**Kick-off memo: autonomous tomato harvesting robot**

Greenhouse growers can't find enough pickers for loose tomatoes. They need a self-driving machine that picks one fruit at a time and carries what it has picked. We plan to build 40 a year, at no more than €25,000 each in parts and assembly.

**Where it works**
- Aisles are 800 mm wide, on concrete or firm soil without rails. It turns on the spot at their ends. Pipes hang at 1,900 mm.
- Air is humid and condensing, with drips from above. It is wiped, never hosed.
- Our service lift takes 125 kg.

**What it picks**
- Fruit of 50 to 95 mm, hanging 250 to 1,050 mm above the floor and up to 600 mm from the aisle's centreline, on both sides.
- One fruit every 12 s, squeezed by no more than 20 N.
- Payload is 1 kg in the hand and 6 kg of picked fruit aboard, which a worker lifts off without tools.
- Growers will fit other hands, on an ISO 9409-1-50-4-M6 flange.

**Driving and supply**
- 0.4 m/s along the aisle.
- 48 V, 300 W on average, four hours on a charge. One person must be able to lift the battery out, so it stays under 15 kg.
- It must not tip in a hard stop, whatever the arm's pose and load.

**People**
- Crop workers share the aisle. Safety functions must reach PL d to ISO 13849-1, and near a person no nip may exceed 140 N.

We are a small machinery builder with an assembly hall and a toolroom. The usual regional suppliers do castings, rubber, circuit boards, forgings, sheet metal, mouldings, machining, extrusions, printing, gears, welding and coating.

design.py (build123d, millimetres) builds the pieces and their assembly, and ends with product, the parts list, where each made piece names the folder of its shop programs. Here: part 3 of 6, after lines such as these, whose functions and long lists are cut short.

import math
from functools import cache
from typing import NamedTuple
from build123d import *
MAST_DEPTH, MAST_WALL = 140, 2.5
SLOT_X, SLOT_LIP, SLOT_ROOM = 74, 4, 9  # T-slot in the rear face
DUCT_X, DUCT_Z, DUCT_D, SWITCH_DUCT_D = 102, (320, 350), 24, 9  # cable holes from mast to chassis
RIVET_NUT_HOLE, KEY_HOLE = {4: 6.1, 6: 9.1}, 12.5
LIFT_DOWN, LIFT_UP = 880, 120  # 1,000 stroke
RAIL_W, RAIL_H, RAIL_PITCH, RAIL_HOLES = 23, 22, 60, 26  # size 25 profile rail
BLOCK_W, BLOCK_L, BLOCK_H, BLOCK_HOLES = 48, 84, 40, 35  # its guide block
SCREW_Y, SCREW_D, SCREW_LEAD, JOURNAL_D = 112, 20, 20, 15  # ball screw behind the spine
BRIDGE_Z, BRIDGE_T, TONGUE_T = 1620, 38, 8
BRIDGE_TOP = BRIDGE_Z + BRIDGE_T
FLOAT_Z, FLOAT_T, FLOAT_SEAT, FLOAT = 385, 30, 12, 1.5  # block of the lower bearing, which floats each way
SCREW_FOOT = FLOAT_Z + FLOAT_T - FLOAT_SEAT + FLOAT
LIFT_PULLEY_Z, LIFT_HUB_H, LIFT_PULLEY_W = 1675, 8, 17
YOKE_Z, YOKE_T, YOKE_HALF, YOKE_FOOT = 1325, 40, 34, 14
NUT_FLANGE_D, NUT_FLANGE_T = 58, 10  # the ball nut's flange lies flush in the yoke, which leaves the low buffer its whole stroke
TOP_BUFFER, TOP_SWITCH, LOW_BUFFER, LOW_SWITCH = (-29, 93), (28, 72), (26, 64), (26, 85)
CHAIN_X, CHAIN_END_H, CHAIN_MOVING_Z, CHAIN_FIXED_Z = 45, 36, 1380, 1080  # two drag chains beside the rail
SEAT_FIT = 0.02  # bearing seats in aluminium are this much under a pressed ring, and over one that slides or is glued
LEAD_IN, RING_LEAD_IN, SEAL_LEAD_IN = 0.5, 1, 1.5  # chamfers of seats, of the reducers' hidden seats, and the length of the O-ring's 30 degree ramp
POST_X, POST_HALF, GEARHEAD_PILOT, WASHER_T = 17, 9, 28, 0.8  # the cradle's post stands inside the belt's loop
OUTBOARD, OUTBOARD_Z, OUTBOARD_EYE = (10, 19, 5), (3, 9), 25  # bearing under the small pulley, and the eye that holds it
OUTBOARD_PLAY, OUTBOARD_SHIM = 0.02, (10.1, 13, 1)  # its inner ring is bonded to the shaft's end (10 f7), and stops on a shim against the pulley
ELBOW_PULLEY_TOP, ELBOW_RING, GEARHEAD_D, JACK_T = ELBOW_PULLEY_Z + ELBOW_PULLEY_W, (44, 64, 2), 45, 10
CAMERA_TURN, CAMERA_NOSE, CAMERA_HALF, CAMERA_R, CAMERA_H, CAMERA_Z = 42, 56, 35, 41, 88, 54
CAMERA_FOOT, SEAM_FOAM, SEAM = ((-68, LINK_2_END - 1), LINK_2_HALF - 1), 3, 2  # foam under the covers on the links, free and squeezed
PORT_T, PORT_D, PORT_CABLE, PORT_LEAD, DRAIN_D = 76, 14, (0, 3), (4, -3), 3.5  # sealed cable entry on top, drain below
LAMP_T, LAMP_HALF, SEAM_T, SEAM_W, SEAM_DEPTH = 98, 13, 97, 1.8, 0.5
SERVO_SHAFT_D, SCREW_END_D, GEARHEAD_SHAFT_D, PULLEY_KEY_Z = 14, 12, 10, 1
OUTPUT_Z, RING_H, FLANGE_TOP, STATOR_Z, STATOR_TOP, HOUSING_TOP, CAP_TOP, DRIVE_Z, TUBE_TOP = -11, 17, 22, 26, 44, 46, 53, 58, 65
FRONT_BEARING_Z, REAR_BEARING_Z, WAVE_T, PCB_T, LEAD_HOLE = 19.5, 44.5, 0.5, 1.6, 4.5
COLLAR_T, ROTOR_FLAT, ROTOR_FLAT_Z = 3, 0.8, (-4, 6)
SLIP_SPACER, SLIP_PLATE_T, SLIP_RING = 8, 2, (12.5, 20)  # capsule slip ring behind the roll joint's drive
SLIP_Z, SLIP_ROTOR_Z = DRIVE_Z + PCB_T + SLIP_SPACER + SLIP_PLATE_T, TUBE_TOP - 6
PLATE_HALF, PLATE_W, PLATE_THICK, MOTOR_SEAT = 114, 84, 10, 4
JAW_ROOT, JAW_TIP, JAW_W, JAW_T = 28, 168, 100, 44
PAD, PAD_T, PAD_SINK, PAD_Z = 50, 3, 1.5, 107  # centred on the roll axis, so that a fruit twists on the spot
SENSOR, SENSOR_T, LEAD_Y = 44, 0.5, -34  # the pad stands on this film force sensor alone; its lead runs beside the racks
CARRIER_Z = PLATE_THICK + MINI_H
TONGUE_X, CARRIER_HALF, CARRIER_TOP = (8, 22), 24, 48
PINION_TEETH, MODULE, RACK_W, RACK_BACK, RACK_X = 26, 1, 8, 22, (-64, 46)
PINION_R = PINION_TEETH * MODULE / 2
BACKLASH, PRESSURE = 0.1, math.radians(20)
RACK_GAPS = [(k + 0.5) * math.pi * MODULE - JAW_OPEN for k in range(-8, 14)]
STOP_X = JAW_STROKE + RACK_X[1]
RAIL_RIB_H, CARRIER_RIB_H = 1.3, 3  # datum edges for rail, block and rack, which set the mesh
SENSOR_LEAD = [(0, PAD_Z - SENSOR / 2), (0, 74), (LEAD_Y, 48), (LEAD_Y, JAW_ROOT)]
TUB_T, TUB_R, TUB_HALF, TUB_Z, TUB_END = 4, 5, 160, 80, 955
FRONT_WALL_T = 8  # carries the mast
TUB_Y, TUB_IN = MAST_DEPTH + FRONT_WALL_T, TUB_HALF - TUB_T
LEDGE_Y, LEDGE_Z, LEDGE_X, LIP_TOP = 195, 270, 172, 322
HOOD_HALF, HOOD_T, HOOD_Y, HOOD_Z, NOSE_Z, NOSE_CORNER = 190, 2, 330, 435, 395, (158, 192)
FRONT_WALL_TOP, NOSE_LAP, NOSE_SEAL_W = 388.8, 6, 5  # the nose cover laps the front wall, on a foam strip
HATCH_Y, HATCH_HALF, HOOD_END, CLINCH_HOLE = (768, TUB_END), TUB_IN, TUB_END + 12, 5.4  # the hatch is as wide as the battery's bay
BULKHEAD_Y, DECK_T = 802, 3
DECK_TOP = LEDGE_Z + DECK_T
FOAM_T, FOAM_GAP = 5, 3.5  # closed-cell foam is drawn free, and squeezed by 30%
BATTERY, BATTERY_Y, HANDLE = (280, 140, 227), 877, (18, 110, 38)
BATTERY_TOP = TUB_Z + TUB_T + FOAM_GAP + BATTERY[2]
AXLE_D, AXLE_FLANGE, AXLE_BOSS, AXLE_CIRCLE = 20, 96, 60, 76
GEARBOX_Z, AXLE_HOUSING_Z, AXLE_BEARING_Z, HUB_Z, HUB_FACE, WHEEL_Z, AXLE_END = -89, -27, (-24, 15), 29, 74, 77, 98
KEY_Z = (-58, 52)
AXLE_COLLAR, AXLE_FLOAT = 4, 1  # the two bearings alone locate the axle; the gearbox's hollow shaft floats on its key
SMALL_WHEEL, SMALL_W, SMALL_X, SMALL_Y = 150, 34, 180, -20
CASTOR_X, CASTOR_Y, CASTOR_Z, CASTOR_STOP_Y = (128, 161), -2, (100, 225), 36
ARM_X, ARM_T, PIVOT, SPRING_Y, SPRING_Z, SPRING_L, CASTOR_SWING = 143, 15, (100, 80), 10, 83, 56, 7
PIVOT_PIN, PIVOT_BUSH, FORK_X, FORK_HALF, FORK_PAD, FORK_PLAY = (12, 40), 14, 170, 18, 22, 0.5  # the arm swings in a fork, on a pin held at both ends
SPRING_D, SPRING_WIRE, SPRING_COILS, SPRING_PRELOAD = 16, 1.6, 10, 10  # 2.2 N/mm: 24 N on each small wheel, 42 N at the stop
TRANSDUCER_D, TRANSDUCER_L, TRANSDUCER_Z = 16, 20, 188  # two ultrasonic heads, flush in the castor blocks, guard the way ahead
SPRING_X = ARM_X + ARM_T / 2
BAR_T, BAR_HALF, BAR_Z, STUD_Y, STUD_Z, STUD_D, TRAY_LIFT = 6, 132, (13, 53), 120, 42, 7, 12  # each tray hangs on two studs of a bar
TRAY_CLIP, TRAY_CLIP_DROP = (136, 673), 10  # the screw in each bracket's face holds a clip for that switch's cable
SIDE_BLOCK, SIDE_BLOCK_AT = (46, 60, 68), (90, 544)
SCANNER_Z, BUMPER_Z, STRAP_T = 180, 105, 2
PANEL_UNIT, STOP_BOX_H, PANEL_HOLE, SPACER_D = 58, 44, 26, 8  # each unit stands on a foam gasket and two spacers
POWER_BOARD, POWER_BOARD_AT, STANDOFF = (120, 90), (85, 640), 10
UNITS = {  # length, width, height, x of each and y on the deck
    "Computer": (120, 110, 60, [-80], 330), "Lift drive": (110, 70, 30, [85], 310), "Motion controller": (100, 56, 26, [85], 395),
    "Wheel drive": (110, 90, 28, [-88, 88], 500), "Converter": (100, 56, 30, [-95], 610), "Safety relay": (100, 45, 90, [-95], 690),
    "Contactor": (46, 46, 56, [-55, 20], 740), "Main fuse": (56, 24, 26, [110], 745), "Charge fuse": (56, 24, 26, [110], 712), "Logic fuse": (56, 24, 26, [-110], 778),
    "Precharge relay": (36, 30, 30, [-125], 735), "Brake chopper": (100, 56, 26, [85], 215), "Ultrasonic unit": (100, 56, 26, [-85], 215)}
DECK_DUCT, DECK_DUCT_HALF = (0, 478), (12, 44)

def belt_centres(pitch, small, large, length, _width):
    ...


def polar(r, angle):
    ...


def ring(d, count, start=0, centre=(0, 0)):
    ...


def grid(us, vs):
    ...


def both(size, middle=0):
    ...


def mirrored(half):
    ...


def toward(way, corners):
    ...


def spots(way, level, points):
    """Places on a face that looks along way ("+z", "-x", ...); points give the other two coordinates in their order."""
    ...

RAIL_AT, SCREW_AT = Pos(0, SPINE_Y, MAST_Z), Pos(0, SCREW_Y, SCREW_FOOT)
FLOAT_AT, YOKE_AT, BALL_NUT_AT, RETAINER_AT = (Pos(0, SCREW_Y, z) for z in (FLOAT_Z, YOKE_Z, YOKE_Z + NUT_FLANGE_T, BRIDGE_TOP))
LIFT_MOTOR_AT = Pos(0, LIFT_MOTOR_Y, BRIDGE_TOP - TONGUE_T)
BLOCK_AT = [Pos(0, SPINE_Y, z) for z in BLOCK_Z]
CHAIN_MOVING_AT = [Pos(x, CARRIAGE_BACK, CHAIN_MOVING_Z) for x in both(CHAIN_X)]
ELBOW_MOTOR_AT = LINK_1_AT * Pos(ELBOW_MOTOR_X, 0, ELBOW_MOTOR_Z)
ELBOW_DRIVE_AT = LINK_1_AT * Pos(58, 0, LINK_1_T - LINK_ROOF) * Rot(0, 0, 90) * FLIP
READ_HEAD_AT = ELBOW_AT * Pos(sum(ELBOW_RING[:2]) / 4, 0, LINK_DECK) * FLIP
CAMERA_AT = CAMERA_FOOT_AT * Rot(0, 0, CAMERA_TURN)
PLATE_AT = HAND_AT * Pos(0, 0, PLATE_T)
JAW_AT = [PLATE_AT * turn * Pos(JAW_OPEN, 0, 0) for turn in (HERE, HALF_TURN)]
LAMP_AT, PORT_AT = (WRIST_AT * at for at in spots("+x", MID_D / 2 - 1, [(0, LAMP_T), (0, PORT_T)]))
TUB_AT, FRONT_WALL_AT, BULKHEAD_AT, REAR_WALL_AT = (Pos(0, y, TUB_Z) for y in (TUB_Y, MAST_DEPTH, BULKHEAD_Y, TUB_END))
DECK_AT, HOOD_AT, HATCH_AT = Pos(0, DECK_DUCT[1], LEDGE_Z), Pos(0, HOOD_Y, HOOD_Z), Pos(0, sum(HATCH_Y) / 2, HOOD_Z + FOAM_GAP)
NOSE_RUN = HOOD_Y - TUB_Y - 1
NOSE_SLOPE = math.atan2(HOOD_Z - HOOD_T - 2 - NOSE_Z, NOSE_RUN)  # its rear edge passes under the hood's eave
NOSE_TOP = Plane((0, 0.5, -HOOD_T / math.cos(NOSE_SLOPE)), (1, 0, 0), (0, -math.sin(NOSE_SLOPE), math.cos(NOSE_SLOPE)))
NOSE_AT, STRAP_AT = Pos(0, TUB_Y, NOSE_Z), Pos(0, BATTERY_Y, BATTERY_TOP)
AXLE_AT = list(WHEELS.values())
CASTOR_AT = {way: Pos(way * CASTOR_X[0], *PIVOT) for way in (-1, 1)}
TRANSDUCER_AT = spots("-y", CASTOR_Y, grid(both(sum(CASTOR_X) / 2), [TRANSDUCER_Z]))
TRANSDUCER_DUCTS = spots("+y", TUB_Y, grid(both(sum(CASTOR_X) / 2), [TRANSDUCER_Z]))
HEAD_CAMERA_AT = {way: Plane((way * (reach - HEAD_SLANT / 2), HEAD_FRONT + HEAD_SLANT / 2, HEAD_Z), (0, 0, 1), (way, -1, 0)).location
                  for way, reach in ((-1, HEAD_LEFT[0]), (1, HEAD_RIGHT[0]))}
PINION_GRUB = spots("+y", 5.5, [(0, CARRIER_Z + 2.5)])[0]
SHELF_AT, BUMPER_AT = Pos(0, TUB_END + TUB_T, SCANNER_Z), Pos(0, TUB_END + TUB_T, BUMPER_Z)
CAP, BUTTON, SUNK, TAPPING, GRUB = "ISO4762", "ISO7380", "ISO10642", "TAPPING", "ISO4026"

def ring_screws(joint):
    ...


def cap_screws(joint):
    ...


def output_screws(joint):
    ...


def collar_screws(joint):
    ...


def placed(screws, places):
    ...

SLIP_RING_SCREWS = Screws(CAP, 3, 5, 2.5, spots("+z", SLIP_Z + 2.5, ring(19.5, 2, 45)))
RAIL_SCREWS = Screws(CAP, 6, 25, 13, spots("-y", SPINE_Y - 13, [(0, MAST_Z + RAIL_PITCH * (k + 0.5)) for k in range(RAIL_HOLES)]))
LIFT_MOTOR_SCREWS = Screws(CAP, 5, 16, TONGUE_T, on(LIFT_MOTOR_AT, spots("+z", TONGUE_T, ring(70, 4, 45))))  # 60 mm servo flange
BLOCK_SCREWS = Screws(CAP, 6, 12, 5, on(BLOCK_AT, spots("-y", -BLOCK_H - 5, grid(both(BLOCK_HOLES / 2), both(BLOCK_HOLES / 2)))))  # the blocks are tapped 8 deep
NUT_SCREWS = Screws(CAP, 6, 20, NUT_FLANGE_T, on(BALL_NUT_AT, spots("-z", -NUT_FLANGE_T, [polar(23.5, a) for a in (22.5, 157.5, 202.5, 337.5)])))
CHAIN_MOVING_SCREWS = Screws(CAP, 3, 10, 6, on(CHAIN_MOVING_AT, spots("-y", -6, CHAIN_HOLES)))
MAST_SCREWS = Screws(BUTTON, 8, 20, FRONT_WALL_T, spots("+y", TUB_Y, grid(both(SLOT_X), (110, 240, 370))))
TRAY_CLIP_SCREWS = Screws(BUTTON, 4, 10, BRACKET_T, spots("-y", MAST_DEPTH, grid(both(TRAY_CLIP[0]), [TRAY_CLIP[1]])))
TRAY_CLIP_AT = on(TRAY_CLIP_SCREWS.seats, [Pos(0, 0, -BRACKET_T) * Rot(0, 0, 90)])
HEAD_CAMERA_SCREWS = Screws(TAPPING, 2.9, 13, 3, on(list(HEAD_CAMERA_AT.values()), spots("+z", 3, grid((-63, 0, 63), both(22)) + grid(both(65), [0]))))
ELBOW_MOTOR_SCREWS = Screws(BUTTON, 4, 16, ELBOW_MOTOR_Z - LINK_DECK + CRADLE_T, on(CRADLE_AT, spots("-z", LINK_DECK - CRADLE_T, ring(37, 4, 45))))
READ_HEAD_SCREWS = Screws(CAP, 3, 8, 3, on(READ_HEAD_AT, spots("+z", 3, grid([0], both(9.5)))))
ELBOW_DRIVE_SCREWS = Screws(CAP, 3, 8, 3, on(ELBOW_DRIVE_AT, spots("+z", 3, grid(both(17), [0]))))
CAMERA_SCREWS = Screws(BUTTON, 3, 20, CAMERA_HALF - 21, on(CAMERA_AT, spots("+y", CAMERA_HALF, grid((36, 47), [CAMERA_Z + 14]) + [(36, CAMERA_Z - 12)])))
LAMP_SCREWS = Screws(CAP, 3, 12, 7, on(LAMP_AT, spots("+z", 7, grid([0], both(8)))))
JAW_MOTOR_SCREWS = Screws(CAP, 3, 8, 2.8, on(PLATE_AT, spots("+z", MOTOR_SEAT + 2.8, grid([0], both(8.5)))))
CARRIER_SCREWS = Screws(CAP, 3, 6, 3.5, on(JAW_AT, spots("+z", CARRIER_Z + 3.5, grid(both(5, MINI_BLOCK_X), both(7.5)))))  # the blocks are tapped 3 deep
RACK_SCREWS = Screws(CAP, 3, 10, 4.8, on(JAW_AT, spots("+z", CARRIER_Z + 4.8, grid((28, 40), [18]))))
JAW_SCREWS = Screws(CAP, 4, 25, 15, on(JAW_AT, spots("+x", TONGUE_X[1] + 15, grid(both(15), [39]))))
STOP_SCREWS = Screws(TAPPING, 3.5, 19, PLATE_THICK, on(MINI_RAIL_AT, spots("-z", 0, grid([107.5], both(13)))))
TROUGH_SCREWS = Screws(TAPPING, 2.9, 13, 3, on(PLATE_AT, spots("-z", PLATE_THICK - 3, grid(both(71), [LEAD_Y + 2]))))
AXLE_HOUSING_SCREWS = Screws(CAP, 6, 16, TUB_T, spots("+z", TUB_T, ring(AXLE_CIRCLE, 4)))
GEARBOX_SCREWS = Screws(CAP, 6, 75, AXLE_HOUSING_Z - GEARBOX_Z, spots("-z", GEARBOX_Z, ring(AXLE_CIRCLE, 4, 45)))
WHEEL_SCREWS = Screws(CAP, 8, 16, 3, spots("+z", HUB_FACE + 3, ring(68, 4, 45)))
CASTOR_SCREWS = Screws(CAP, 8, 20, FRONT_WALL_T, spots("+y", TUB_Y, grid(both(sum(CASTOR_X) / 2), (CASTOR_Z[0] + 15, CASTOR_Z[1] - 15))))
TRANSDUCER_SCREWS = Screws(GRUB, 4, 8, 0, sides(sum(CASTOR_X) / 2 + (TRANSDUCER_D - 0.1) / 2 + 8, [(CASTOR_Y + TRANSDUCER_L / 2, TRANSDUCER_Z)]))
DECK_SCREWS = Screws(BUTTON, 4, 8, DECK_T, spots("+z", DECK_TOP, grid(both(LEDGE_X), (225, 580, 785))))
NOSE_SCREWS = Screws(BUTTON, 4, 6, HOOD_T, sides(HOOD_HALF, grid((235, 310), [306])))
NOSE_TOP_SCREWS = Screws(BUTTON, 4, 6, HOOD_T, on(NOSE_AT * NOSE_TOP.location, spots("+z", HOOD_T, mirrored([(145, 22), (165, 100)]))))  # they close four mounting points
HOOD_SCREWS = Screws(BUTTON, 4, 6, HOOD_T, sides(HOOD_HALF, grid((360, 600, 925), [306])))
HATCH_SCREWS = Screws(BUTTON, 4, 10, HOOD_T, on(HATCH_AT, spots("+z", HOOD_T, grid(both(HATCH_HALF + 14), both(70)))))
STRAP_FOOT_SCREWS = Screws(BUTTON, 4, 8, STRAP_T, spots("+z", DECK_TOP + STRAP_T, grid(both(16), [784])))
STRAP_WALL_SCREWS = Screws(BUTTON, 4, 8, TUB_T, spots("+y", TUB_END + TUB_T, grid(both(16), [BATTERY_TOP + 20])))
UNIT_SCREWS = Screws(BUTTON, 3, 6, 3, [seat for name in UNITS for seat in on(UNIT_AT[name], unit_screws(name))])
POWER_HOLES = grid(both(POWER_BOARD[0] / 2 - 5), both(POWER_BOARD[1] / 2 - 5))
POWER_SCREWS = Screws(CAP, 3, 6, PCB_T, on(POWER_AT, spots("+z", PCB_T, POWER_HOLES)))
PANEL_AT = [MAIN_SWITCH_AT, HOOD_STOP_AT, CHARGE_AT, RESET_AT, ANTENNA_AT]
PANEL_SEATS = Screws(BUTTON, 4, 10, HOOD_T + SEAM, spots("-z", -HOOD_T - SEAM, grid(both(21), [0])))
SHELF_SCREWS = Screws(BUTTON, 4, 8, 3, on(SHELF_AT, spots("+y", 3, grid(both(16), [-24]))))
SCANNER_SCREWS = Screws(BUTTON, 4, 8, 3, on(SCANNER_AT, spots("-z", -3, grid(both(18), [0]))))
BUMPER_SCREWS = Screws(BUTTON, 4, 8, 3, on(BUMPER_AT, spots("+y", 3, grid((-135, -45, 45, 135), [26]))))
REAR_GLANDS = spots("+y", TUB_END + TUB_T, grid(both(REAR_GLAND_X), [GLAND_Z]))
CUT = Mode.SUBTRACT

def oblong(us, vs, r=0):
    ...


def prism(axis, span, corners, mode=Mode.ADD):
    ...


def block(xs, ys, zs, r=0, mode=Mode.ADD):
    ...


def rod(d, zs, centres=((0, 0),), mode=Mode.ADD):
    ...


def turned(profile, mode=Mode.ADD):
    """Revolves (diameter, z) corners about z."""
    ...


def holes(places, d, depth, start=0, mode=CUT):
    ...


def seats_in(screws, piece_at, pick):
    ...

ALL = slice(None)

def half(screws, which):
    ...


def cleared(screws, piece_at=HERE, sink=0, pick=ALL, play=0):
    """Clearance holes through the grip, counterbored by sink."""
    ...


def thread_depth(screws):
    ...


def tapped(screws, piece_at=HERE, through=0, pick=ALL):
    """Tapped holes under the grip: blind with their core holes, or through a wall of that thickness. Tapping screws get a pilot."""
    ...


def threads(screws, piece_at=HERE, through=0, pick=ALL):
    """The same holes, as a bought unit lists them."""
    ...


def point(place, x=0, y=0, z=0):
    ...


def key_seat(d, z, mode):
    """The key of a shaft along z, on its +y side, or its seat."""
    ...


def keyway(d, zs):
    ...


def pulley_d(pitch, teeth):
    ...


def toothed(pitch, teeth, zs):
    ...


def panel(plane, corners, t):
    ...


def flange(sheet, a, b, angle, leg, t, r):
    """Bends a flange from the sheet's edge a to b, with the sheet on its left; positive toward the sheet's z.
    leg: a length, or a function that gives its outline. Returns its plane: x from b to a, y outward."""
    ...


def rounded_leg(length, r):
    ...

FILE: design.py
def make_pinion():
    base, low = PINION_R * math.cos(PRESSURE), CARRIER_Z - RACK_W
    involute = lambda r: math.tan(math.acos(base / r)) - math.acos(base / r)
    flank = lambda r: math.degrees((math.pi * MODULE / 2 - BACKLASH) / (2 * PINION_R) + involute(PINION_R) - involute(max(r, base)))
    radii = [base, (base + PINION_R) / 2, PINION_R, PINION_R + MODULE / 2, PINION_R + MODULE]
    root = PINION_R - 1.25 * MODULE
    with BuildPart() as piece:
        with BuildSketch(Plane.XY.offset(low)):
            with BuildLine():
                for k in range(PINION_TEETH):
                    a, step = 360 * k / PINION_TEETH, 360 / PINION_TEETH
                    Line(polar(root, a - flank(root)), polar(base, a - flank(base)))
                    Spline(*[polar(r, a - flank(r)) for r in radii])
                    ThreePointArc(*[polar(radii[-1], a + way * flank(radii[-1])) for way in (-1, 0, 1)])
                    Spline(*[polar(r, a + flank(r)) for r in reversed(radii)])
                    Line(polar(base, a + flank(base)), polar(root, a + flank(root)))
                    ThreePointArc(polar(root, a + flank(root)), polar(root, a + step / 2), polar(root, a + step - flank(root)))
            make_face()
        extrude(amount=RACK_W - 1)
        rod(13, (low, CARRIER_Z + 6))
        rod(4.02, (low, CARRIER_Z + 6), mode=CUT)
        holes([PINION_GRUB], 3, 6.5, -1.5)
    return piece.part


def make_rack():
    gap = lambda y: math.pi * MODULE / 4 + BACKLASH / 2 - (y - PINION_R) * math.tan(PRESSURE)
    tip, root = PINION_R - MODULE, PINION_R + 1.25 * MODULE
    teeth = [(x + way * gap(y), y) for x in RACK_GAPS for way, y in ((-1, tip), (-1, root), (1, root), (1, tip))]
    with BuildPart() as piece:
        prism("z", (CARRIER_Z - RACK_W, CARRIER_Z), [(RACK_X[0], tip), *teeth, (RACK_X[1], tip), (RACK_X[1], RACK_BACK), (RACK_X[0], RACK_BACK)])
        tapped(RACK_SCREWS, JAW_AT[0], RACK_W, half(RACK_SCREWS, 0))
    return piece.part


def make_carrier():
    """A rib lies against the block's side, a lip against the rack's back."""
    length, ribs = (TONGUE_X[0], RACK_X[1]), (CARRIER_Z - CARRIER_RIB_H, CARRIER_Z)
    with BuildPart() as piece:
        block(length, (-CARRIER_HALF, RACK_BACK + 4), (CARRIER_Z, JAW_ROOT))
        block(length, (RACK_BACK, RACK_BACK + 4), ribs)
        block((17, RACK_X[1]), (10, 11.5), ribs)
        block(TONGUE_X, both(CARRIER_HALF), (JAW_ROOT, CARRIER_TOP))
        block((0, RACK_X[1]), (-CARRIER_HALF, -11), (CARRIER_Z, CARRIER_Z + 1), mode=CUT)  # the other jaw's rack passes
        cleared(CARRIER_SCREWS, JAW_AT[0], JAW_ROOT - CARRIER_Z - CARRIER_SCREWS.grip, half(CARRIER_SCREWS, 0))
        cleared(RACK_SCREWS, JAW_AT[0], 3.2, half(RACK_SCREWS, 0))
        tapped(JAW_SCREWS, JAW_AT[0], TONGUE_X[1] - TONGUE_X[0], half(JAW_SCREWS, 0))
    return piece.part


def jaw(way):
    """Printed paddle, thick at the root and swept to one side; way mirrors it. x = 0 is the face of its pad."""
    face, w, knee, tip_t = PAD_T - PAD_SINK, JAW_W / 2, (27, 74), 15
    back = Plane((knee[0], 0, knee[1]), (0, 1, 0), (JAW_TIP - knee[1], 0, knee[0] - tip_t))
    with BuildPart() as piece:
        prism("y", both(JAW_W), [(face, JAW_ROOT), (JAW_T, JAW_ROOT), (JAW_T, 50, 6), (*knee, 20), (tip_t, JAW_TIP, 5), (face, JAW_TIP)])
        prism("x", (0, JAW_T), toward(way, [(-w, JAW_ROOT, 3), (w, JAW_ROOT, 3), (w + 6, 110, 60), (w + 4, JAW_TIP, 8), (-14, JAW_TIP, 10), (-w + 6, 100, 50)]), Mode.INTERSECT)
        with BuildSketch(back):  # three staggered rows of pockets leave ribs
            with Locations(*[(way * (y + z * 0.17), z) for y, start in ((-20, 12), (6, 20), (32, 12)) for z in range(start, 80, 17)]):
                SlotOverall(18, 11)
        extrude(amount=-9, mode=CUT)
        prism("x", (0, PAD_T + SENSOR_T), oblong(both(PAD / 2 + 0.5), both(PAD / 2 + 0.5, PAD_Z), 5.5), CUT)
        with BuildSketch(Plane.YZ):  # an open groove, in which the sensor's lead is bedded
            with BuildLine():
                FilletPolyline(*toward(way, SENSOR_LEAD), radius=6.5)
            trace(line_width=2.6)
        extrude(amount=PAD_T + 1.5, dir=(1, 0, 0), mode=CUT)
        block((TONGUE_X[0] - 0.3, TONGUE_X[1]), both(CARRIER_HALF + 0.3), (JAW_ROOT, CARRIER_TOP + 0.5), mode=CUT)
        for ys in ((-w + 4, -CARRIER_HALF - 4), (CARRIER_HALF + 4, w - 4)):
            block((6, JAW_T - 5), ys, (JAW_ROOT, 52), 3, CUT)
        cleared(JAW_SCREWS, JAW_AT[0], JAW_T - TONGUE_X[1] - JAW_SCREWS.grip, half(JAW_SCREWS, 0))
    return piece.part


def make_upper_jaw():
    return jaw(1)


def make_lower_jaw():
    return jaw(-1)


def make_pad():
    """Of a food-contact grade, like the trays' closed-cell liners."""
    with BuildPart() as piece:
        prism("x", (0, PAD_T), oblong(both(PAD / 2), both(PAD / 2), 5))
    return piece.part


def make_lead_trough():
    """Keeps the sensors' coiled leads out of racks and pinion."""
    top = JAW_ROOT - 1.5
    with BuildPart() as piece:
        block(both(76), both(7, LEAD_Y), (PLATE_THICK, top), 2)
        block(both(66), both(5.5, LEAD_Y), (PLATE_THICK + 1.5, top), 2, CUT)
        block(both(5), (LEAD_Y - 0.5, 0), (PLATE_THICK, top), mode=CUT)  # the leads come up here
        tapped(TROUGH_SCREWS, PLATE_AT)
    return piece.part


def make_end_stop():
    with BuildPart() as piece:
        prism("y", both(22), [(STOP_X, PLATE_THICK), (PLATE_HALF + 0.3, PLATE_THICK), (PLATE_HALF + 0.3, 0), (122, 0, 2), (122, 24, 5), (110, 38, 3), (STOP_X, 38, 2)])
        tapped(STOP_SCREWS, PLATE_AT, pick=half(STOP_SCREWS, 0))
    return piece.part


def make_leaf_guard():
    """Ends the lower jaw's travel and lifts leaves aside."""
    with BuildPart() as piece:
        prism("y", both(20), [(STOP_X, PLATE_THICK), (PLATE_HALF + 0.3, PLATE_THICK), (PLATE_HALF + 0.3, 0), (140, 6, 30), (174, 18, 3), (176, 54, 1.5), (171, 54, 1.5), (156, 37, 14), (112, 34, 6), (STOP_X, 26, 2)])
        prism("x", (122, 177), oblong(both(16), (0, 29), 2), CUT)
        tapped(STOP_SCREWS, PLATE_AT, pick=half(STOP_SCREWS, 0))
    return piece.part


# ---------------------------------------------------------------- Base
def make_tub():
    t, r, length = TUB_T, TUB_R, TUB_END - TUB_Y
    w, start, rise = TUB_IN - r, LEDGE_Y - TUB_Y, LEDGE_Z - TUB_Z - 2 * (t + r)
    ledge = HOOD_HALF - HOOD_T - TUB_HALF - t - 2 * r
    with BuildPart() as piece:
        panel(Plane.XY, oblong(both(w), (0, length)), t)
        for a, b, span in (((w, 0), (w, length), (length - start, 0)), ((-w, length), (-w, 0), (length, start))):
            wall = flange(Plane.XY, a, b, 90, rise, t, r)
            shelf = flange(wall, (span[0], rise), (span[1], rise), -90, ledge, t, r)
            flange(shelf, (length - start, ledge), (0, ledge), 90, LIP_TOP - LEDGE_Z - r, t, r)
        holes([TUB_AT.inverse() * at for at in AXLE_AT], AXLE_BOSS + 0.4, t, -t)
        cleared(placed(AXLE_HOUSING_SCREWS, AXLE_AT), TUB_AT)
        for screws in (DECK_SCREWS, NOSE_SCREWS, HOOD_SCREWS):
            tapped(screws, TUB_AT, t)
        rod(9, (0, t), [(0, 30), (0, BULKHEAD_Y - TUB_Y - 30), (0, length - 30)], CUT)  # drains
    return piece.part


def make_front_wall():
    t, top = FRONT_WALL_T, FRONT_WALL_TOP - TUB_Z
    with BuildPart() as piece:
        prism("y", (0, t), mirrored([(TUB_HALF, 0, TUB_T + TUB_R), (TUB_HALF, top, 3)]))
        cleared(MAST_SCREWS, FRONT_WALL_AT)
        cleared(CASTOR_SCREWS, FRONT_WALL_AT)
        holes(spots("+y", t, grid(both(DUCT_X), [z - TUB_Z for z in DUCT_Z])), DUCT_D, t)
        holes(spots("+y", t, [(LOW_SWITCH[0], DUCT_Z[1] - TUB_Z)]), SWITCH_DUCT_D, t)
        holes([FRONT_WALL_AT.inverse() * at for at in TRANSDUCER_DUCTS], SWITCH_DUCT_D, t)
    return piece.part


def make_bulkhead():
    top = LEDGE_Z - TUB_Z - TUB_T - TUB_R
    with BuildPart() as piece:
        prism("y", (0, TUB_T), mirrored([(TUB_IN, TUB_T, -12), (TUB_IN, top)]))
        for x in (-95, 0, 95):
            prism("y", (0, TUB_T), oblong(both(39, x), (28, top - 24), 16), CUT)
    return piece.part


def make_rear_wall():
    w, ledge, top = HOOD_HALF - HOOD_T - 0.3, LEDGE_Z - TUB_Z - TUB_T, HOOD_Z - HOOD_T - TUB_Z - 0.3
    with BuildPart() as piece:
        prism("y", (0, TUB_T), mirrored([(TUB_HALF, 0, TUB_T + TUB_R), (TUB_HALF, ledge, TUB_R), (w, ledge, TUB_T + TUB_R), (w, top, 4)]))
        cleared(STRAP_WALL_SCREWS, REAR_WALL_AT)
        tapped(SHELF_SCREWS, REAR_WALL_AT, TUB_T)
        tapped(BUMPER_SCREWS, REAR_WALL_AT, TUB_T)
        holes([REAR_WALL_AT.inverse() * at for at in REAR_GLANDS], 12, TUB_T)  # M12 x 1.5
        with BuildSketch(Plane.XZ):  # vents
            with Locations(*grid((-110, 0, 110), (top - 56, top - 42, top - 28))):
                SlotOverall(80, 5)
        extrude(amount=-TUB_T, mode=CUT)
    return piece.part


def make_deck():
    """Two ears close the room under the nose cover's bevels, just inside their drip edges; air comes in below them."""
    ear, front, bevel, back = (y - DECK_DUCT[1] for y in (TUB_Y + 2, TUB_Y + 14, NOSE_CORNER[1] - 11, BULKHEAD_Y - 2))
    with BuildPart() as piece:
        prism("z", (0, DECK_T), mirrored([(TUB_IN - 6, front, 3), (TUB_IN - 6, ear, 3), (NOSE_CORNER[0], ear, 3), (LEDGE_X + 7, bevel, 3), (LEDGE_X + 7, back, 3)]))
        block(*map(both, DECK_DUCT_HALF), (0, DECK_T), 10, CUT)
        for name in ("Computer", "Lift drive", "Motion controller", "Wheel drive", "Converter", "Ultrasonic unit"):  # air reaches their undersides
            length, width, _, xs, y = UNITS[name]
            for x in xs:
                block(both(length / 2 - 6, x), both(width / 2 - 10, y - DECK_DUCT[1]), (0, DECK_T), 8, CUT)
        block(*[both(size / 2 - 14, at) for size, at in zip(POWER_BOARD, (POWER_BOARD_AT[0], POWER_BOARD_AT[1] - DECK_DUCT[1]))], (0, DECK_T), 8, CUT)
        cleared(DECK_SCREWS, DECK_AT)
        tapped(UNIT_SCREWS, DECK_AT, DECK_T)
        holes(seats_in(STRAP_FOOT_SCREWS, DECK_AT, ALL), CLINCH_HOLE, DECK_T, STRAP_T)
        holes(seats_in(POWER_SCREWS, DECK_AT, ALL), 4.2, STANDOFF + PCB_T)
    return piece.part


def make_battery_mat():
    """The strap squeezes the pack onto it."""
    with BuildPart() as piece:
        block(both(BATTERY[0] / 2 - 10), both(BATTERY[1] / 2 - 10), (0, FOAM_T), 10)
        block(both(BATTERY[0] / 2 - 40), both(BATTERY[1] / 2 - 30), (0, FOAM_T), 10, CUT)
    return piece.part


def make_battery_strap():
    t, w = STRAP_T, 30
    front, back, drop = -BATTERY[1] / 2 - 1 + t, TUB_END - BATTERY_Y - 2 * t, BATTERY_TOP - DECK_TOP - 3 * t
    with BuildPart() as piece:
        panel(Plane.XY, oblong(both(w), (front, back)), t)
        flange(Plane.XY, (w, back), (-w, back), 90, rounded_leg(27, 4), t, t)
        leg = flange(Plane.XY, (-w, front), (w, front), -90, drop, t, t)
        flange(leg, (2 * w, drop), (0, drop), 90, rounded_leg(28, 4), t, t)
        block(both(HANDLE[0] / 2 + 2), both(HANDLE[1] / 2 + 3), (0, t), 4, CUT)
        cleared(STRAP_FOOT_SCREWS, STRAP_AT)
        holes(seats_in(STRAP_WALL_SCREWS, STRAP_AT, ALL), CLINCH_HOLE, t, TUB_T)
    return piece.part


def make_nose_cover():
    """The sloped front of the hood, with bevelled corners; its run-off leaves ahead of the seal on the front wall."""
    t, run, slope, top = HOOD_T, NOSE_RUN, NOSE_SLOPE, NOSE_TOP
    w, length, front, corner = HOOD_HALF - 2 * t, run / math.cos(slope), NOSE_CORNER[0] - t, (NOSE_CORNER[1] - TUB_Y) / math.cos(slope)

    def skirt(plane, width):
        ends = [plane.from_local_coords((u, 0, 0)) for u in (width, 0)]
        return [(0, 0), (width, 0), *[tuple(plane.to_local_coords(Vector(p.X, p.Y, LEDGE_Z + 6 - NOSE_Z)))[:2] for p in ends]]

    with BuildPart() as piece:
        panel(top, mirrored([(front, -NOSE_LAP, 2), (front, 0), (w, corner), (w, length)]), t)
        for way in (-1, 1):
            flange(top, *[(way * w, corner + 1.5), (way * w, length)][::way], -90, skirt, t, t)
            a, b = Vector(way * front, 0), Vector(way * w, corner)
            a, b = [a + (b - a) * 0.08, a + (b - a) * 0.97][::way]
            outward = top.from_local_coords((b - a).cross(Vector(0, 0, 1)).normalized()) - top.origin
            flange(top, (a.X, a.Y), (b.X, b.Y), -round(90 + math.degrees(math.asin(outward.Z)), 1), skirt, t, t)
        cleared(NOSE_SCREWS, NOSE_AT)
        holes(seats_in(NOSE_TOP_SCREWS, NOSE_AT, ALL), CLINCH_HOLE, t)
    return piece.part


def make_nose_gasket():
    with BuildPart() as piece:
        block(both(NOSE_CORNER[0] - HOOD_T), (-NOSE_SEAL_W, 0), (0, FOAM_T))
    return piece.part


def make_panel_gasket():
    """Closes round the cable hole and both screws."""
    with BuildPart() as piece:
        block(both(PANEL_UNIT / 2), both(PANEL_UNIT / 2), (0, SEAM_FOAM), 8)
        rod(PANEL_HOLE, (0, SEAM_FOAM), mode=CUT)
        rod(SPACER_D, (0, SEAM_FOAM), [point(seat)[:2] for seat in PANEL_SEATS.seats], CUT)
    return piece.part


def make_hood():
    t, length, w = HOOD_T, HOOD_END - HOOD_Y, HOOD_HALF - 2 * HOOD_T
    top = Plane.XY.offset(-t)
    with BuildPart() as piece:
        panel(top, mirrored([(w - t, -16, 4), (w - t, 0), (w, 0), (w, length)]), t)  # laps over the nose cover
        for way in (-1, 1):
            flange(top, *[(way * w, 0), (way * w, length)][::way], -90, rounded_leg(HOOD_Z - 2 * t - LEDGE_Z - 6, 3), t, t)
        block(both(HATCH_HALF), [y - HOOD_Y for y in HATCH_Y], (-t, 0), 4, CUT)
        cleared(HOOD_SCREWS, HOOD_AT)
        cleared(placed(PANEL_SEATS, PANEL_AT), HOOD_AT)
        holes([HOOD_AT.inverse() * at for at in PANEL_AT], PANEL_HOLE, t, SEAM)
        holes(seats_in(HATCH_SCREWS, HOOD_AT, ALL), CLINCH_HOLE, t, t + FOAM_GAP)
    return piece.part


def make_hatch():
    """Its two flanges keep it flat on the gasket: a grip in front, a drip edge behind."""
    t, w, front, back = HOOD_T, HATCH_HALF + 24, HATCH_Y[0] - 11 - sum(HATCH_Y) / 2, HOOD_END - sum(HATCH_Y) / 2
    with BuildPart() as piece:
        panel(Plane.XY, oblong(both(w), (front, back)), t)
        flange(Plane.XY, (-w, front), (w, front), 90, rounded_leg(12, 4), t, t)
        flange(Plane.XY, (w, back), (-w, back), -90, rounded_leg(12, 4), t, t)
        cleared(HATCH_SCREWS, HATCH_AT)
    return piece.part


def make_hatch_gasket():
    w, l = HATCH_HALF + 1, (HATCH_Y[1] - HATCH_Y[0]) / 2 + 1
    with BuildPart() as piece:
        block(both(w + 7), both(l + 7), (0, FOAM_T), 12)
        block(both(w), both(l), (0, FOAM_T), 5, CUT)
    return piece.part


def make_scanner_shelf():
    t, top = 3, Plane.XY.offset(-3)
    with BuildPart() as piece:
        panel(top, [(-30, 2 * t), (30, 2 * t), (30, 70, 8), (-30, 70, 8)], t)
        flange(top, (-30, 2 * t), (30, 2 * t), -90, rounded_leg(28, 4), t, t)
        cleared(SHELF_SCREWS, SHELF_AT)
        cleared(SCANNER_SCREWS, SHELF_AT)
    return piece.part


def make_power_board():
    with BuildPart() as piece:
        block(both(POWER_BOARD[0] / 2), both(POWER_BOARD[1] / 2), (0, PCB_T), 3)
        rod(3.2, (0, PCB_T), POWER_HOLES, CUT)
    return piece.part


def make_axle_housing():
    """Its shoulder is 0.2 shorter than the spacer between the inner rings, so that the axle nut's force doesn't pass through the balls."""
    inner, outer, seat = AXLE_BEARING_Z[0], AXLE_BEARING_Z[1] - 0.2, 47 - SEAT_FIT
    with BuildPart() as piece:
        turned([(seat, AXLE_HOUSING_Z, -0.5), (AXLE_FLANGE, AXLE_HOUSING_Z, -0.5), (AXLE_FLANGE, 0, -0.5), (AXLE_BOSS, 0), (AXLE_BOSS, HUB_Z, -2), (seat, HUB_Z, -0.5), (seat, outer), (42, outer),
                (42, inner + 14), (seat, inner + 14)])
        tapped(AXLE_HOUSING_SCREWS)
        tapped(GEARBOX_SCREWS)
    return piece.part


def make_axle_spacer():
    with BuildPart() as piece:
        turned(oblong((AXLE_D + 0.25, 27), (AXLE_BEARING_Z[0] + 14, AXLE_BEARING_Z[1]), -0.3))
    return piece.part


def make_axle():
    d, collar = AXLE_D - 0.01, AXLE_BEARING_Z[0]
    with BuildPart() as piece:
        turned([(0, GEARBOX_Z + 0.5), (d, GEARBOX_Z + 0.5, -1), (d, collar - AXLE_COLLAR), (26, collar - AXLE_COLLAR), (26, collar), (d, collar), (d, HUB_FACE - 3, -1), (13, HUB_FACE - 3), (13, HUB_FACE + 1), (16, HUB_FACE + 2.5),
                (16, AXLE_END, -1.5), (0, AXLE_END)])
        for z in KEY_Z:
            key_seat(AXLE_D, z, CUT)
    return piece.part


def make_hub():
    with BuildPart() as piece:
        turned([(AXLE_D + 0.02, HUB_Z, -0.5), (28, HUB_Z), (28, HUB_Z + 3), (42, HUB_Z + 3, -1), (42, HUB_FACE - 14), (88, HUB_FACE - 14, -1), (88, HUB_FACE, -0.5), (40, HUB_FACE), (40, WHEEL_Z, -0.5),
                (AXLE_D + 0.02, WHEEL_Z)])
        keyway(AXLE_D, (HUB_Z, WHEEL_Z))
        tapped(WHEEL_SCREWS, through=14)
    return piece.part


def castor_block(way):
    """Beside the mast's foot: carries the small wheel's arm in a fork, its spring, and an ultrasonic head that looks ahead."""
    span, index = lambda a, b: sorted((way * a, way * b)), int(way > 0)
    thick, fork, arm = (x - CASTOR_X[0] for x in (CASTOR_X[1], FORK_X, SPRING_X))
    front, stop, back = (y - PIVOT[0] for y in (CASTOR_Y, CASTOR_STOP_Y, MAST_DEPTH))
    low, high = (z - PIVOT[1] for z in CASTOR_Z)
    head, root = [CASTOR_AT[way].inverse() * TRANSDUCER_AT[index]], FORK_HALF + 8
    with BuildPart() as piece:
        prism("x", span(0, thick), [(front, low + 8), (stop - 14, low + 8, 6.5), (stop, low), (back, low), (back, high), (front, high, 4)])
        prism("x", span(0, fork), mirrored([(FORK_HALF, -16, 14), (FORK_HALF, low + FORK_PAD, 14)]))
        prism("x", span(0, thick), mirrored([(FORK_HALF, 0), (FORK_HALF, low, 7), (root, low), (root, low + 1)]))
        block(span(*both(ARM_T / 2 + FORK_PLAY, arm)), both(root), (-FORK_HALF, low), mode=CUT)
        prism("x", span(0, thick - 4), oblong((front + 27, back - 19), (low + 9, high - 5), 8.5), CUT)
        prism("x", span(0, thick - 4), oblong((0, back - 6), (low + 26, high - 47), 8.5), CUT)
        holes(spots("+x" if way > 0 else "-x", way * fork, [(0, 0)]), PIVOT_PIN[0] - 0.02, fork)
        rod(SPRING_D + 1, (low, SPRING_Z + SPRING_L - PIVOT[1]), [(way * (SPRING_X - CASTOR_X[0]), SPRING_Y - PIVOT[0])], CUT)
        holes(head, TRANSDUCER_D, TRANSDUCER_L)
        holes(head, 13, back - front)
        holes(seats_in(TRANSDUCER_SCREWS, CASTOR_AT[way], half(TRANSDUCER_SCREWS, 1 - index)), TRANSDUCER_SCREWS.size, thick / 2, -1)
        tapped(CASTOR_SCREWS, CASTOR_AT[way], pick=half(CASTOR_SCREWS, index))
    return piece.part


def make_left_castor_block():
    return castor_block(-1)


def make_right_castor_block():
    return castor_block(1)


def make_castor_arm():
    """The spring stands in a notch, near the pivot's level, so that it stays upright through the swing."""
    eye, top, stop = (SMALL_Y - PIVOT[0], SMALL_WHEEL / 2 - PIVOT[1]), 12, CASTOR_Z[0] - PIVOT[1]
    notch = [(SPRING_Y - PIVOT[0] + u, *rest) for u, *rest in mirrored([(SPRING_D / 2 + 3, top, 2), (SPRING_D / 2 + 1, SPRING_Z - PIVOT[1], 1)])]
    with BuildPart() as piece:
        prism("x", both(ARM_T / 2), [(eye[0] - 15, -22, 14), (12, -15, 20), (37, 6, 6), (37, stop, 2), (24, stop, 2), (18, top + 4, 6), (-14, top + 4, 20), (-40, top, 20), *notch, (eye[0] - 15, top, 14)])
        holes(spots("+x", ARM_T / 2, [(0, 0)]), PIVOT_BUSH, ARM_T)
        holes(spots("+x", ARM_T / 2, [eye]), 10.2, ARM_T)
    return piece.part


def make_castor_spring():
    with BuildPart() as piece:
        turned(oblong((SPRING_D - 2 * SPRING_WIRE, SPRING_D), (0, SPRING_L)))
    return piece.part


# ---------------------------------------------------------------- Standard parts
KEY_SIZE = {3: 2.5, 4: 3, 5: 4, 6: 5, 8: 6, 10: 8}
CAP_HEAD = {3: 5.5, 4: 7, 5: 8.5, 6: 10, 8: 13, 10: 16}


def hexagon(across, zs, mode=Mode.ADD):
    prism("z", zs, ring(across / math.cos(math.radians(30)), 6), mode)


@cache
def make_screw(standard, d, length):
    shank = [(0, -length), (d, -length, -0.12 * d), (d, 0)]
    with BuildPart() as piece:
        if standard == CAP:
            turned(shank + [(CAP_HEAD[d], 0), (CAP_HEAD[d], d, -0.1 * d), (0, d)])
            hexagon(KEY_SIZE[d], (0.45 * d, d), CUT)
        elif standard == BUTTON:
            head = 1.9 * d if d < 6 else 1.75 * d
            turned(shank + [(head, 0), (head, 0.1 * d), (0.79 * head, 0.37 * d), (0.85 * d, 0.55 * d), (0, 0.55 * d)])
            hexagon({3: 2, 4: 2.5, 5: 3, 8: 5}[d], (0.2 * d, d), CUT)
        elif standard == SUNK:
            turned(shank[:2] + [(d, -0.62 * d), (2.24 * d, 0), (0, 0)])
            hexagon(2, (-1.3, 0), CUT)
        elif standard == GRUB:
            turned(shank + [(0, 0)])
            hexagon(d / 2, (-0.5 * d, 0), CUT)
        else:
            turned([(0, -length), (0.2 * d, -length), (d, 0.8 * d - length), (d, 0), (1.9 * d, 0), (1.9 * d, 0.48 * d), (1.25 * d, 0.83 * d), (0, 0.83 * d)])
            for xs, ys in ((both(0.45 * d), both(0.1 * d)), (both(0.1 * d), both(0.45 * d))):
                block(xs, ys, (0.35 * d, d), mode=CUT)
    return piece.part


def make_nut(d, across, height, collar=0):
    with BuildPart() as piece:
        hexagon(across, (0, height))
        if collar:
            turned([(0, height), (0.94 * across, height), (0.8 * across, height + collar), (0, height + collar)])
        rod(d, (0, height + collar), mode=CUT)
    return piece.part


def make_sleeve(bore, outside, zs):
    with BuildPart() as piece:
        turned(oblong((bore, outside), zs))
    return piece.part


def make_dowel(d, length):
    with BuildPart() as piece:
        turned([(0, 0), (d, 0, -0.1 * d), (d, length, -0.1 * d), (0, length)])
    return piece.part


def make_inner_ring(bore, outside, width):
    race = bore + 0.32 * (outside - bore)
    with BuildPart() as piece:
        turned([(bore, 0), (race, 0), (race, 0.3 * width), (race - 1.4, width / 2), (race, 0.7 * width), (race, width), (bore, width)])
    return piece.part


def make_outer_ring(bore, outside, width):
    """With its balls and seals."""
    race, rim = bore + 0.32 * (outside - bore) + 0.1, bore + 0.7 * (outside - bore)
    with BuildPart() as piece:
        turned([(rim, 0), (outside, 0, -0.3), (outside, width, -0.3), (rim, width), (rim, width - 0.4), (race, width - 0.4), (race, 0.7 * width), (race - 1.4, width / 2),
                (race, 0.3 * width), (race, 0.4), (rim, 0.4)])
    return piece.part


def make_slot_nut(d):
    with BuildPart() as piece:
        block(both(8), both(10), (-SLOT_LIP - 7, -SLOT_LIP))
        block(both(4.1), both(10), (-SLOT_LIP, -1))
        rod(d, (-SLOT_LIP - 7, 0), mode=CUT)
    return piece.part


def make_clinch_nut():
    with BuildPart() as piece:
        turned([(4, -0.9), (CLINCH_HOLE, -0.9), (CLINCH_HOLE, 0), (7.9, 0), (7.9, 2), (4, 2)])
    return piece.part


def make_rivet_nut(d):  # without the bulge that setting raises behind the wall
    with BuildPart() as piece:
        turned([(d + 0.6, 0), (RIVET_NUT_HOLE[d], 0), (RIVET_NUT_HOLE[d], -2.5 * d, -0.5), (d, -2.5 * d), (d, 0.5 - d), (d + 0.6, 0.5 - d)])
    return piece.part


def make_gland():
    with BuildPart() as piece:
        turned([(6.5, -8), (12, -8), (12, 5.5), (16.7, 5.5), (16.7, 16), (12, 22), (6.5, 22)])
        hexagon(15, (0, 3.5))
        rod(6.5, (0, 3.5), mode=CUT)
    return piece.part


def make_grommet(hole, wall):
    bore, rim = hole - 3, hole + 3
    with BuildPart() as piece:
        turned([(bore, 1.5), (rim, 1.5, 0.7), (rim, 0), (hole, 0), (hole, -wall), (rim, -wall), (rim, -wall - 1.5, 0.7), (bore, -wall - 1.5)])
    return piece.part


def make_slot_grommet():
    edge = lambda by: (*[both(size + by) for size in DECK_DUCT_HALF],)
    with BuildPart() as piece:
        block(*edge(0), (0, DECK_T), 10)
        for zs in ((-1.5, 0), (DECK_T, DECK_T + 1.5)):
            block(*edge(3), zs, 13)
        block(*edge(-1.5), (-1.5, DECK_T + 1.5), 8.5, CUT)
    return piece.part


def make_wrist_grommet():
    with BuildPart() as piece:
        turned([(0, -3), (PORT_D + 0.3, -3), (PORT_D + 0.3, 0), (PORT_D + 3, 0), (PORT_D + 3, 1.5, 0.7), (0, 1.5)])
        for d, at in ((5, PORT_CABLE), (2, PORT_LEAD)):
            rod(d, (-3, 1.5), [at], CUT)
    return piece.part


def make_cable_clip(drop, cables):
    """Hangs from z = 0; cables: diameter and y of each, along x."""
    with BuildPart() as piece:
        block(both(5), (cables[0][1] - 5, cables[-1][1] + 5), (-drop - 5, 0))
        for d, y in cables:
            holes(spots("+x", 5, [(y, -drop)]), d, 10)
    return piece.part


def make_tray_clip():
    with BuildPart() as piece:
        add(make_cable_clip(TRAY_CLIP_DROP, [(4, 0)]))
        tapped(TRAY_CLIP_SCREWS, TRAY_CLIP_AT[0], 6.5, half(TRAY_CLIP_SCREWS, 0))
    return piece.part


def make_cable_tie():
    """Round a cable of 5 along z, with its tail left standing."""
    with BuildPart() as piece:
        rod(7, both(1.8))
        block((2.5, 8), both(2.5), both(3), 0.5)
        block((8, 26), both(0.5), both(1.8))
        rod(5, both(3), mode=CUT)
    return piece.part


def make_ribbed_plug(d):
    with BuildPart() as piece:
        rod(d - 1, (0, 6))
        for z in (0, 2.5, 5):
            rod(d + 0.25, (z, z + 1))
    return piece.part


def make_o_ring(bore, cord):
    with BuildPart() as piece:
        Torus((bore + cord) / 2, cord / 2)
    return piece.part


def make_key(d):
    with BuildPart() as piece:
        key_seat(d, 0, Mode.ADD)
    return piece.part


def make_tray_stud():
    with BuildPart() as piece:
        turned([(0, -7), (5, -7, -0.6), (5, 0), (STUD_D, 0), (STUD_D, 3.1), (11, 3.1), (11, 5.8, 0.8), (0, 5.8)])
        block(both(6), both(0.6), (4.5, 6), mode=CUT)
    return piece.part

# ---------------------------------------------------------------- Bought units: lift
def rail_section(grow=0.0):
    w = RAIL_W / 2 + grow
    return mirrored([(w, 0), (w, -7), (w - 3, -10), (w - 3, -14), (w, -17), (w, -RAIL_H - grow)])


def make_rail():
    with BuildPart() as piece:
        prism("z", (0, RAIL_PITCH * RAIL_HOLES), rail_section())
        cleared(RAIL_SCREWS, RAIL_AT, RAIL_H - RAIL_SCREWS.grip)
    return piece.part


def make_guide_block():
    with BuildPart() as piece:
        block(both(BLOCK_W / 2), (-BLOCK_H, -5.5), both(29))
        block(both(BLOCK_W / 2 - 0.5), (1 - BLOCK_H, -5.5), both(BLOCK_L / 2 - 2))  # end caps and wipers
        rod(6.5, both(BLOCK_L / 2), grid(both(16), [-28]))
        prism("z", both(BLOCK_L), rail_section(0.05), CUT)
        tapped(BLOCK_SCREWS, BLOCK_AT[0], 8, half(BLOCK_SCREWS, 0))
    return piece.part


def make_ball_screw():
    head, end, top = (z - SCREW_FOOT for z in (BRIDGE_TOP - 18, LIFT_PULLEY_Z - LIFT_HUB_H, LIFT_PULLEY_Z + LIFT_PULLEY_W))
    with BuildPart() as piece:
        turned([(0, -3), (JOURNAL_D, -3, -0.5), (JOURNAL_D, 9), (SCREW_D, 9), (SCREW_D, head), (JOURNAL_D, head), (JOURNAL_D, end), (SCREW_END_D, end), (SCREW_END_D, top, -0.5), (0, top)])
        key_seat(SCREW_END_D, LIFT_PULLEY_Z + PULLEY_KEY_Z - SCREW_FOOT, CUT)
    return piece.part


def make_ball_nut():
    with BuildPart() as piece:
        rod(NUT_FLANGE_D, (-NUT_FLANGE_T, 0))
        block(both(30), both(22), (-NUT_FLANGE_T, 0), mode=Mode.INTERSECT)
        rod(36, (0, 45))
        rod(SCREW_D + 0.1, (-NUT_FLANGE_T, 45), mode=CUT)
        cleared(NUT_SCREWS, BALL_NUT_AT)
    return piece.part


def make_lock_nut():
    with BuildPart() as piece:
        turned([(JOURNAL_D, 0), (20, 0), (25, 1.5), (25, 8), (JOURNAL_D, 8)])
        block(both(11), both(11), (0, 8), mode=Mode.INTERSECT)
    return piece.part


def make_lift_servo():
    with BuildPart() as piece:
        block(both(30), both(30), (-14, 0), -3)
        block(both(30), both(30), (-150, -14), -9)
        block(both(14), (-30, 0), (-162, -150), 3)  # socket
        rod(50, (0, 3))
        rod(SERVO_SHAFT_D + 0.1, (-60, 3), mode=CUT)
        tapped(LIFT_MOTOR_SCREWS, LIFT_MOTOR_AT, 14)
    return piece.part


def make_flat_shaft(d, zs, flat):
    with BuildPart() as piece:
        rod(d, zs)
        block((d / 2 - 0.5, d), both(d), flat, mode=CUT)
    return piece.part


def make_keyed_shaft(d, zs):
    """z = 0 where its pulley's teeth begin."""
    with BuildPart() as piece:
        rod(d, zs)
        key_seat(d, PULLEY_KEY_Z, CUT)
    return piece.part


def make_pulley(pitch, teeth, width, bore, hub, flanged):
    with BuildPart() as piece:
        toothed(pitch, teeth, (0, width))
        rod(hub, (-LIFT_HUB_H, 0))
        if flanged:
            for zs in ((-1, 0), (width, width + 1)):
                rod(pulley_d(pitch, teeth) + 5, zs)
        rod(bore + 0.02, (-LIFT_HUB_H, width + 1), mode=CUT)
        keyway(bore, (-LIFT_HUB_H, width + 1))
        holes(spots("+x", hub / 2, [(0, -4.5)]), 4, hub / 2)
    return piece.part


def make_belt(belt):
    """Drawn to its tooth roots, from the motor's axis along x."""
    pitch, small, large, _, width = belt
    centres, radii = belt_centres(*belt), [pulley_d(pitch, n) / 2 for n in (small, large)]
    angle = 90 + math.degrees(math.asin((radii[1] - radii[0]) / centres))
    with BuildPart() as piece:
        for grow, mode in ((0.35 * pitch, Mode.ADD), (0, CUT)):
            a, b = [(x + u, v) for x, r in zip((0, centres), radii) for u, v in [polar(r + grow, angle)]]
            with BuildSketch():
                with BuildLine():
                    Line(a, b)
                    ThreePointArc(b, (centres + radii[1] + grow, 0), (b[0], -b[1]))
                    Line((b[0], -b[1]), (a[0], -a[1]))
                    ThreePointArc((a[0], -a[1]), (-radii[0] - grow, 0), a)
                make_face()
            extrude(amount=width, dir=(0, 0, 1), mode=mode)
    return piece.part


def make_stop_rod():
    with BuildPart() as piece:
        rod(8, (-51, 14))
        hexagon(19, (-75, -51))
    return piece.part


def make_stop_rubber():
    with BuildPart() as piece:
        turned([(0, YOKE_Z + YOKE_T + LIFT_UP - BRIDGE_Z), (18, YOKE_Z + YOKE_T + LIFT_UP - BRIDGE_Z, 2), (18, -75), (0, -75)])
    return piece.part


def make_low_buffer():
    height = YOKE_Z - LIFT_DOWN - FLOAT_Z - FLOAT_T
    with BuildPart() as piece:
        turned([(0, -10), (6, -10), (6, 0), (16, 0), (16, height, 2), (0, height)])
    return piece.part


def make_chain_end():
    with BuildPart() as piece:
        block(both(7), (0, 19), (0, CHAIN_END_H))
        block(both(5.5), (5, 17), (0, CHAIN_END_H), mode=CUT)
        tapped(CHAIN_MOVING_SCREWS, CHAIN_MOVING_AT[0], 5, half(CHAIN_MOVING_SCREWS, 0))
    return piece.part


def make_beacon():
    with BuildPart() as piece:
        turned([(0, -9), (12, -9), (12, 0), (28, 0), (28, 20, 12), (0, 20)])
    return piece.part


def make_head_camera():
    with BuildPart() as piece:
        block(both(70), both(27), (0, 3), 4)
        block(both(58.5), both(16.5), (-30, 0), 3)
        block(both(52), both(11), (1.5, 3), 4, CUT)
        rod(14, (-2, 1.5), grid((-36, 0, 36), [0]), CUT)
        cleared(HEAD_CAMERA_SCREWS, HEAD_CAMERA_AT[-1], pick=half(HEAD_CAMERA_SCREWS, 0))
    return piece.part


def make_slab(xs, ys, zs, r=0):
    with BuildPart() as piece:
        block(xs, ys, zs, r)
    return piece.part


def make_barbed_plug(d, wall, head):
    with BuildPart() as piece:
        turned([(0, -6), (d - 0.6, -6), (d + 1, -wall - 0.2), (d - 0.1, -wall - 0.2), (d - 0.1, 0), (d + 3, 0), (d + 3, head, 0.6 * head), (0, head)])
    return piece.part


def make_range_sensor():
    with BuildPart() as piece:
        block(both(16), both(26), (FOAM_GAP, SIDE_BLOCK[0] - 4))
        rod(18, (FOAM_GAP, SIDE_BLOCK[0]))
    return piece.part


# ---------------------------------------------------------------- Bought units: arm
def make_reducer_ring(joint):
    """Outer ring of the crossed roller bearing, with the hat-shaped flexspline."""
    d = joint.output + 0.1
    with BuildPart() as piece:
        turned([(d, 0), (joint.ring, 0, -0.5), (joint.ring, RING_H, -0.3), (joint.cup - 1.6, RING_H), (joint.cup - 1.6, -5), (joint.cup, -5), (joint.cup, RING_H - 1), (d, RING_H - 1), (d, 11), (d + 5, 8), (d, 5)])
        cleared(ring_screws(joint))
    return piece.part


def make_reducer_output(joint):
    """Circular spline and inner ring."""
    d, seat, web = joint.output, OUTPUT_Z + COLLAR_T, -4.8
    with BuildPart() as piece:
        turned([(joint.collar + 0.03, OUTPUT_Z, -0.3), (d, OUTPUT_Z, -0.4), (d, 5), (d + 5, 8), (d, 11), (d, RING_H - 2), (joint.cup + 0.4, RING_H - 2), (joint.cup + 0.4, -7),
                (joint.cup - 4, -7), (joint.cup - 4, web), (joint.tube + 1, web), (joint.tube + 1, seat), (joint.collar + 0.03, seat)])
        tapped(output_screws(joint), through=thread_depth(output_screws(joint)))
        tapped(collar_screws(joint), through=web - seat)
    return piece.part


def reducer_threads(joint):
    return threads(output_screws(joint)) + threads(collar_screws(joint), through=3.2)


def make_wave_generator(joint):
    """Its hub stops on the front bearing, and has a flat in its bore."""
    d = joint.shaft
    with BuildPart() as piece:
        turned([(d + 0.04, -4), (joint.cup - 2, -4), (joint.cup - 2, 3), (d + 8, 3), (d + 8, 10), (d + 2.8, 10), (d + 2.8, FRONT_BEARING_Z), (d + 0.04, FRONT_BEARING_Z, -0.3)])
        block(both(6), (d / 2 - ROTOR_FLAT + 0.02, d / 2 + 1), (ROTOR_FLAT_Z[0], ROTOR_FLAT_Z[1] - 1))
    return piece.part


def make_wave_washer(joint):  # drawn flat, as fitted
    top = REAR_BEARING_Z + joint.bearing[2]
    return make_sleeve(joint.bearing[1] - 3.5, joint.bearing[1] - 0.4, (top, top + WAVE_T))


def make_stator(joint):
    with BuildPart() as piece:
        turned(oblong((joint.rotor + 1, joint.stator), (STATOR_Z, STATOR_TOP)))
        rod(2.4, (STATOR_Z, STATOR_TOP), ring(joint.rotor + 2.6, 12, 15), CUT)
    return piece.part


def make_joint_drive(joint):
    """Round servo drive on four spacers, with four chips on its +z face."""
    chips = joint.body / 2 - 9
    with BuildPart() as piece:
        turned(oblong((joint.tube + 4, joint.body), (DRIVE_Z, DRIVE_Z + PCB_T)))
        rod(5.5, (CAP_TOP, DRIVE_Z), ring(joint.cap_circle, 4, 45))
        for x, y in ring(2 * chips, 4):
            block(both(4.5, x), both(4.5, y), (DRIVE_Z, DRIVE_Z + 4.5))
        cleared(cap_screws(joint))
    return piece.part


def make_slip_ring():
    d, length = SLIP_RING
    with BuildPart() as piece:
        rod(26, (SLIP_Z, SLIP_Z + SLIP_RING_SCREWS.grip))
        rod(d, (SLIP_Z, SLIP_Z + length))
        rod(5.1, (SLIP_Z, SLIP_Z + 14), mode=CUT)
        cleared(SLIP_RING_SCREWS)
    return piece.part


def make_arm_plug():
    with BuildPart() as piece:
        turned([(0, -8), (12, -8), (12, 0), (17, 0), (17, 14), (15, 14), (15, 46), (0, 46)])
        holes(spots("+x", 20, [(0, 40)]), 10, 20, mode=Mode.ADD)
    return piece.part


def make_data_plug():
    with BuildPart() as piece:
        turned([(0, -8), (12, -8), (12, 0), (17, 0), (17, 14), (15, 14), (15, 32), (9, 38), (0, 38)])
    return piece.part


def make_elbow_gearmotor():
    with BuildPart() as piece:
        turned([(GEARHEAD_SHAFT_D + 0.1, -2), (GEARHEAD_PILOT, -2), (GEARHEAD_PILOT, 0), (GEARHEAD_D, 0), (GEARHEAD_D, 44), (60, 44), (60, 82, -2), (40, 82), (40, 94), (0, 94), (0, 30), (GEARHEAD_SHAFT_D + 0.1, 30)])
        tapped(ELBOW_MOTOR_SCREWS, ELBOW_MOTOR_AT, 9)
    return piece.part


def make_gearhead_shaft():
    """z = 0 where its pulley's teeth begin. The outboard bearing slides onto its end, so that no press force passes through the gearhead."""
    d, root, seat = GEARHEAD_SHAFT_D, -41, ELBOW_PULLEY_TOP - OUTBOARD_Z[1]
    end = seat + OUTBOARD[2]
    with BuildPart() as piece:
        turned([(0, root), (d, root), (d, seat), (d - OUTBOARD_PLAY, seat), (d - OUTBOARD_PLAY, end, -LEAD_IN), (0, end)])
        key_seat(d, PULLEY_KEY_Z, CUT)
    return piece.part


def make_elbow_drive():
    with BuildPart() as piece:
        block(both(20), both(12), (0, 3), 2)
        block(both(13), both(12), (3, 16))
        cleared(ELBOW_DRIVE_SCREWS, ELBOW_DRIVE_AT)
    return piece.part


def make_read_head():
    with BuildPart() as piece:
        block(both(6), both(13), (0, 3), 2)
        block(both(6), both(5), (3, 10.5))
        cleared(READ_HEAD_SCREWS, READ_HEAD_AT)
    return piece.part


def make_depth_camera():
    with BuildPart() as piece:
        prism("x", (CAMERA_NOSE - 25.5, CAMERA_NOSE - 2.5), oblong(both(21), both(21, CAMERA_Z), 2))
        holes(spots("+x", CAMERA_NOSE - 2.5, grid(both(9), [CAMERA_Z])), 11, 2)
        tapped(CAMERA_SCREWS, CAMERA_AT, 8)
    return piece.part


def make_work_lamp():
    with BuildPart() as piece:
        prism("y", both(LAMP_HALF), mirrored([(9, 0), (9, 14, 4)]))
        cleared(LAMP_SCREWS, LAMP_AT, 7)
    return piece.part


def make_jaw_gearmotor():
    with BuildPart() as piece:
        turned([(0, -44), (22, -44), (22, -36), (25, -36), (25, MOTOR_SEAT), (7, MOTOR_SEAT), (7, MOTOR_SEAT + 2.5), (4.06, MOTOR_SEAT + 2.5), (4.06, -10), (0, -10)])
        tapped(JAW_MOTOR_SCREWS, PLATE_AT, 6.5)
    return piece.part
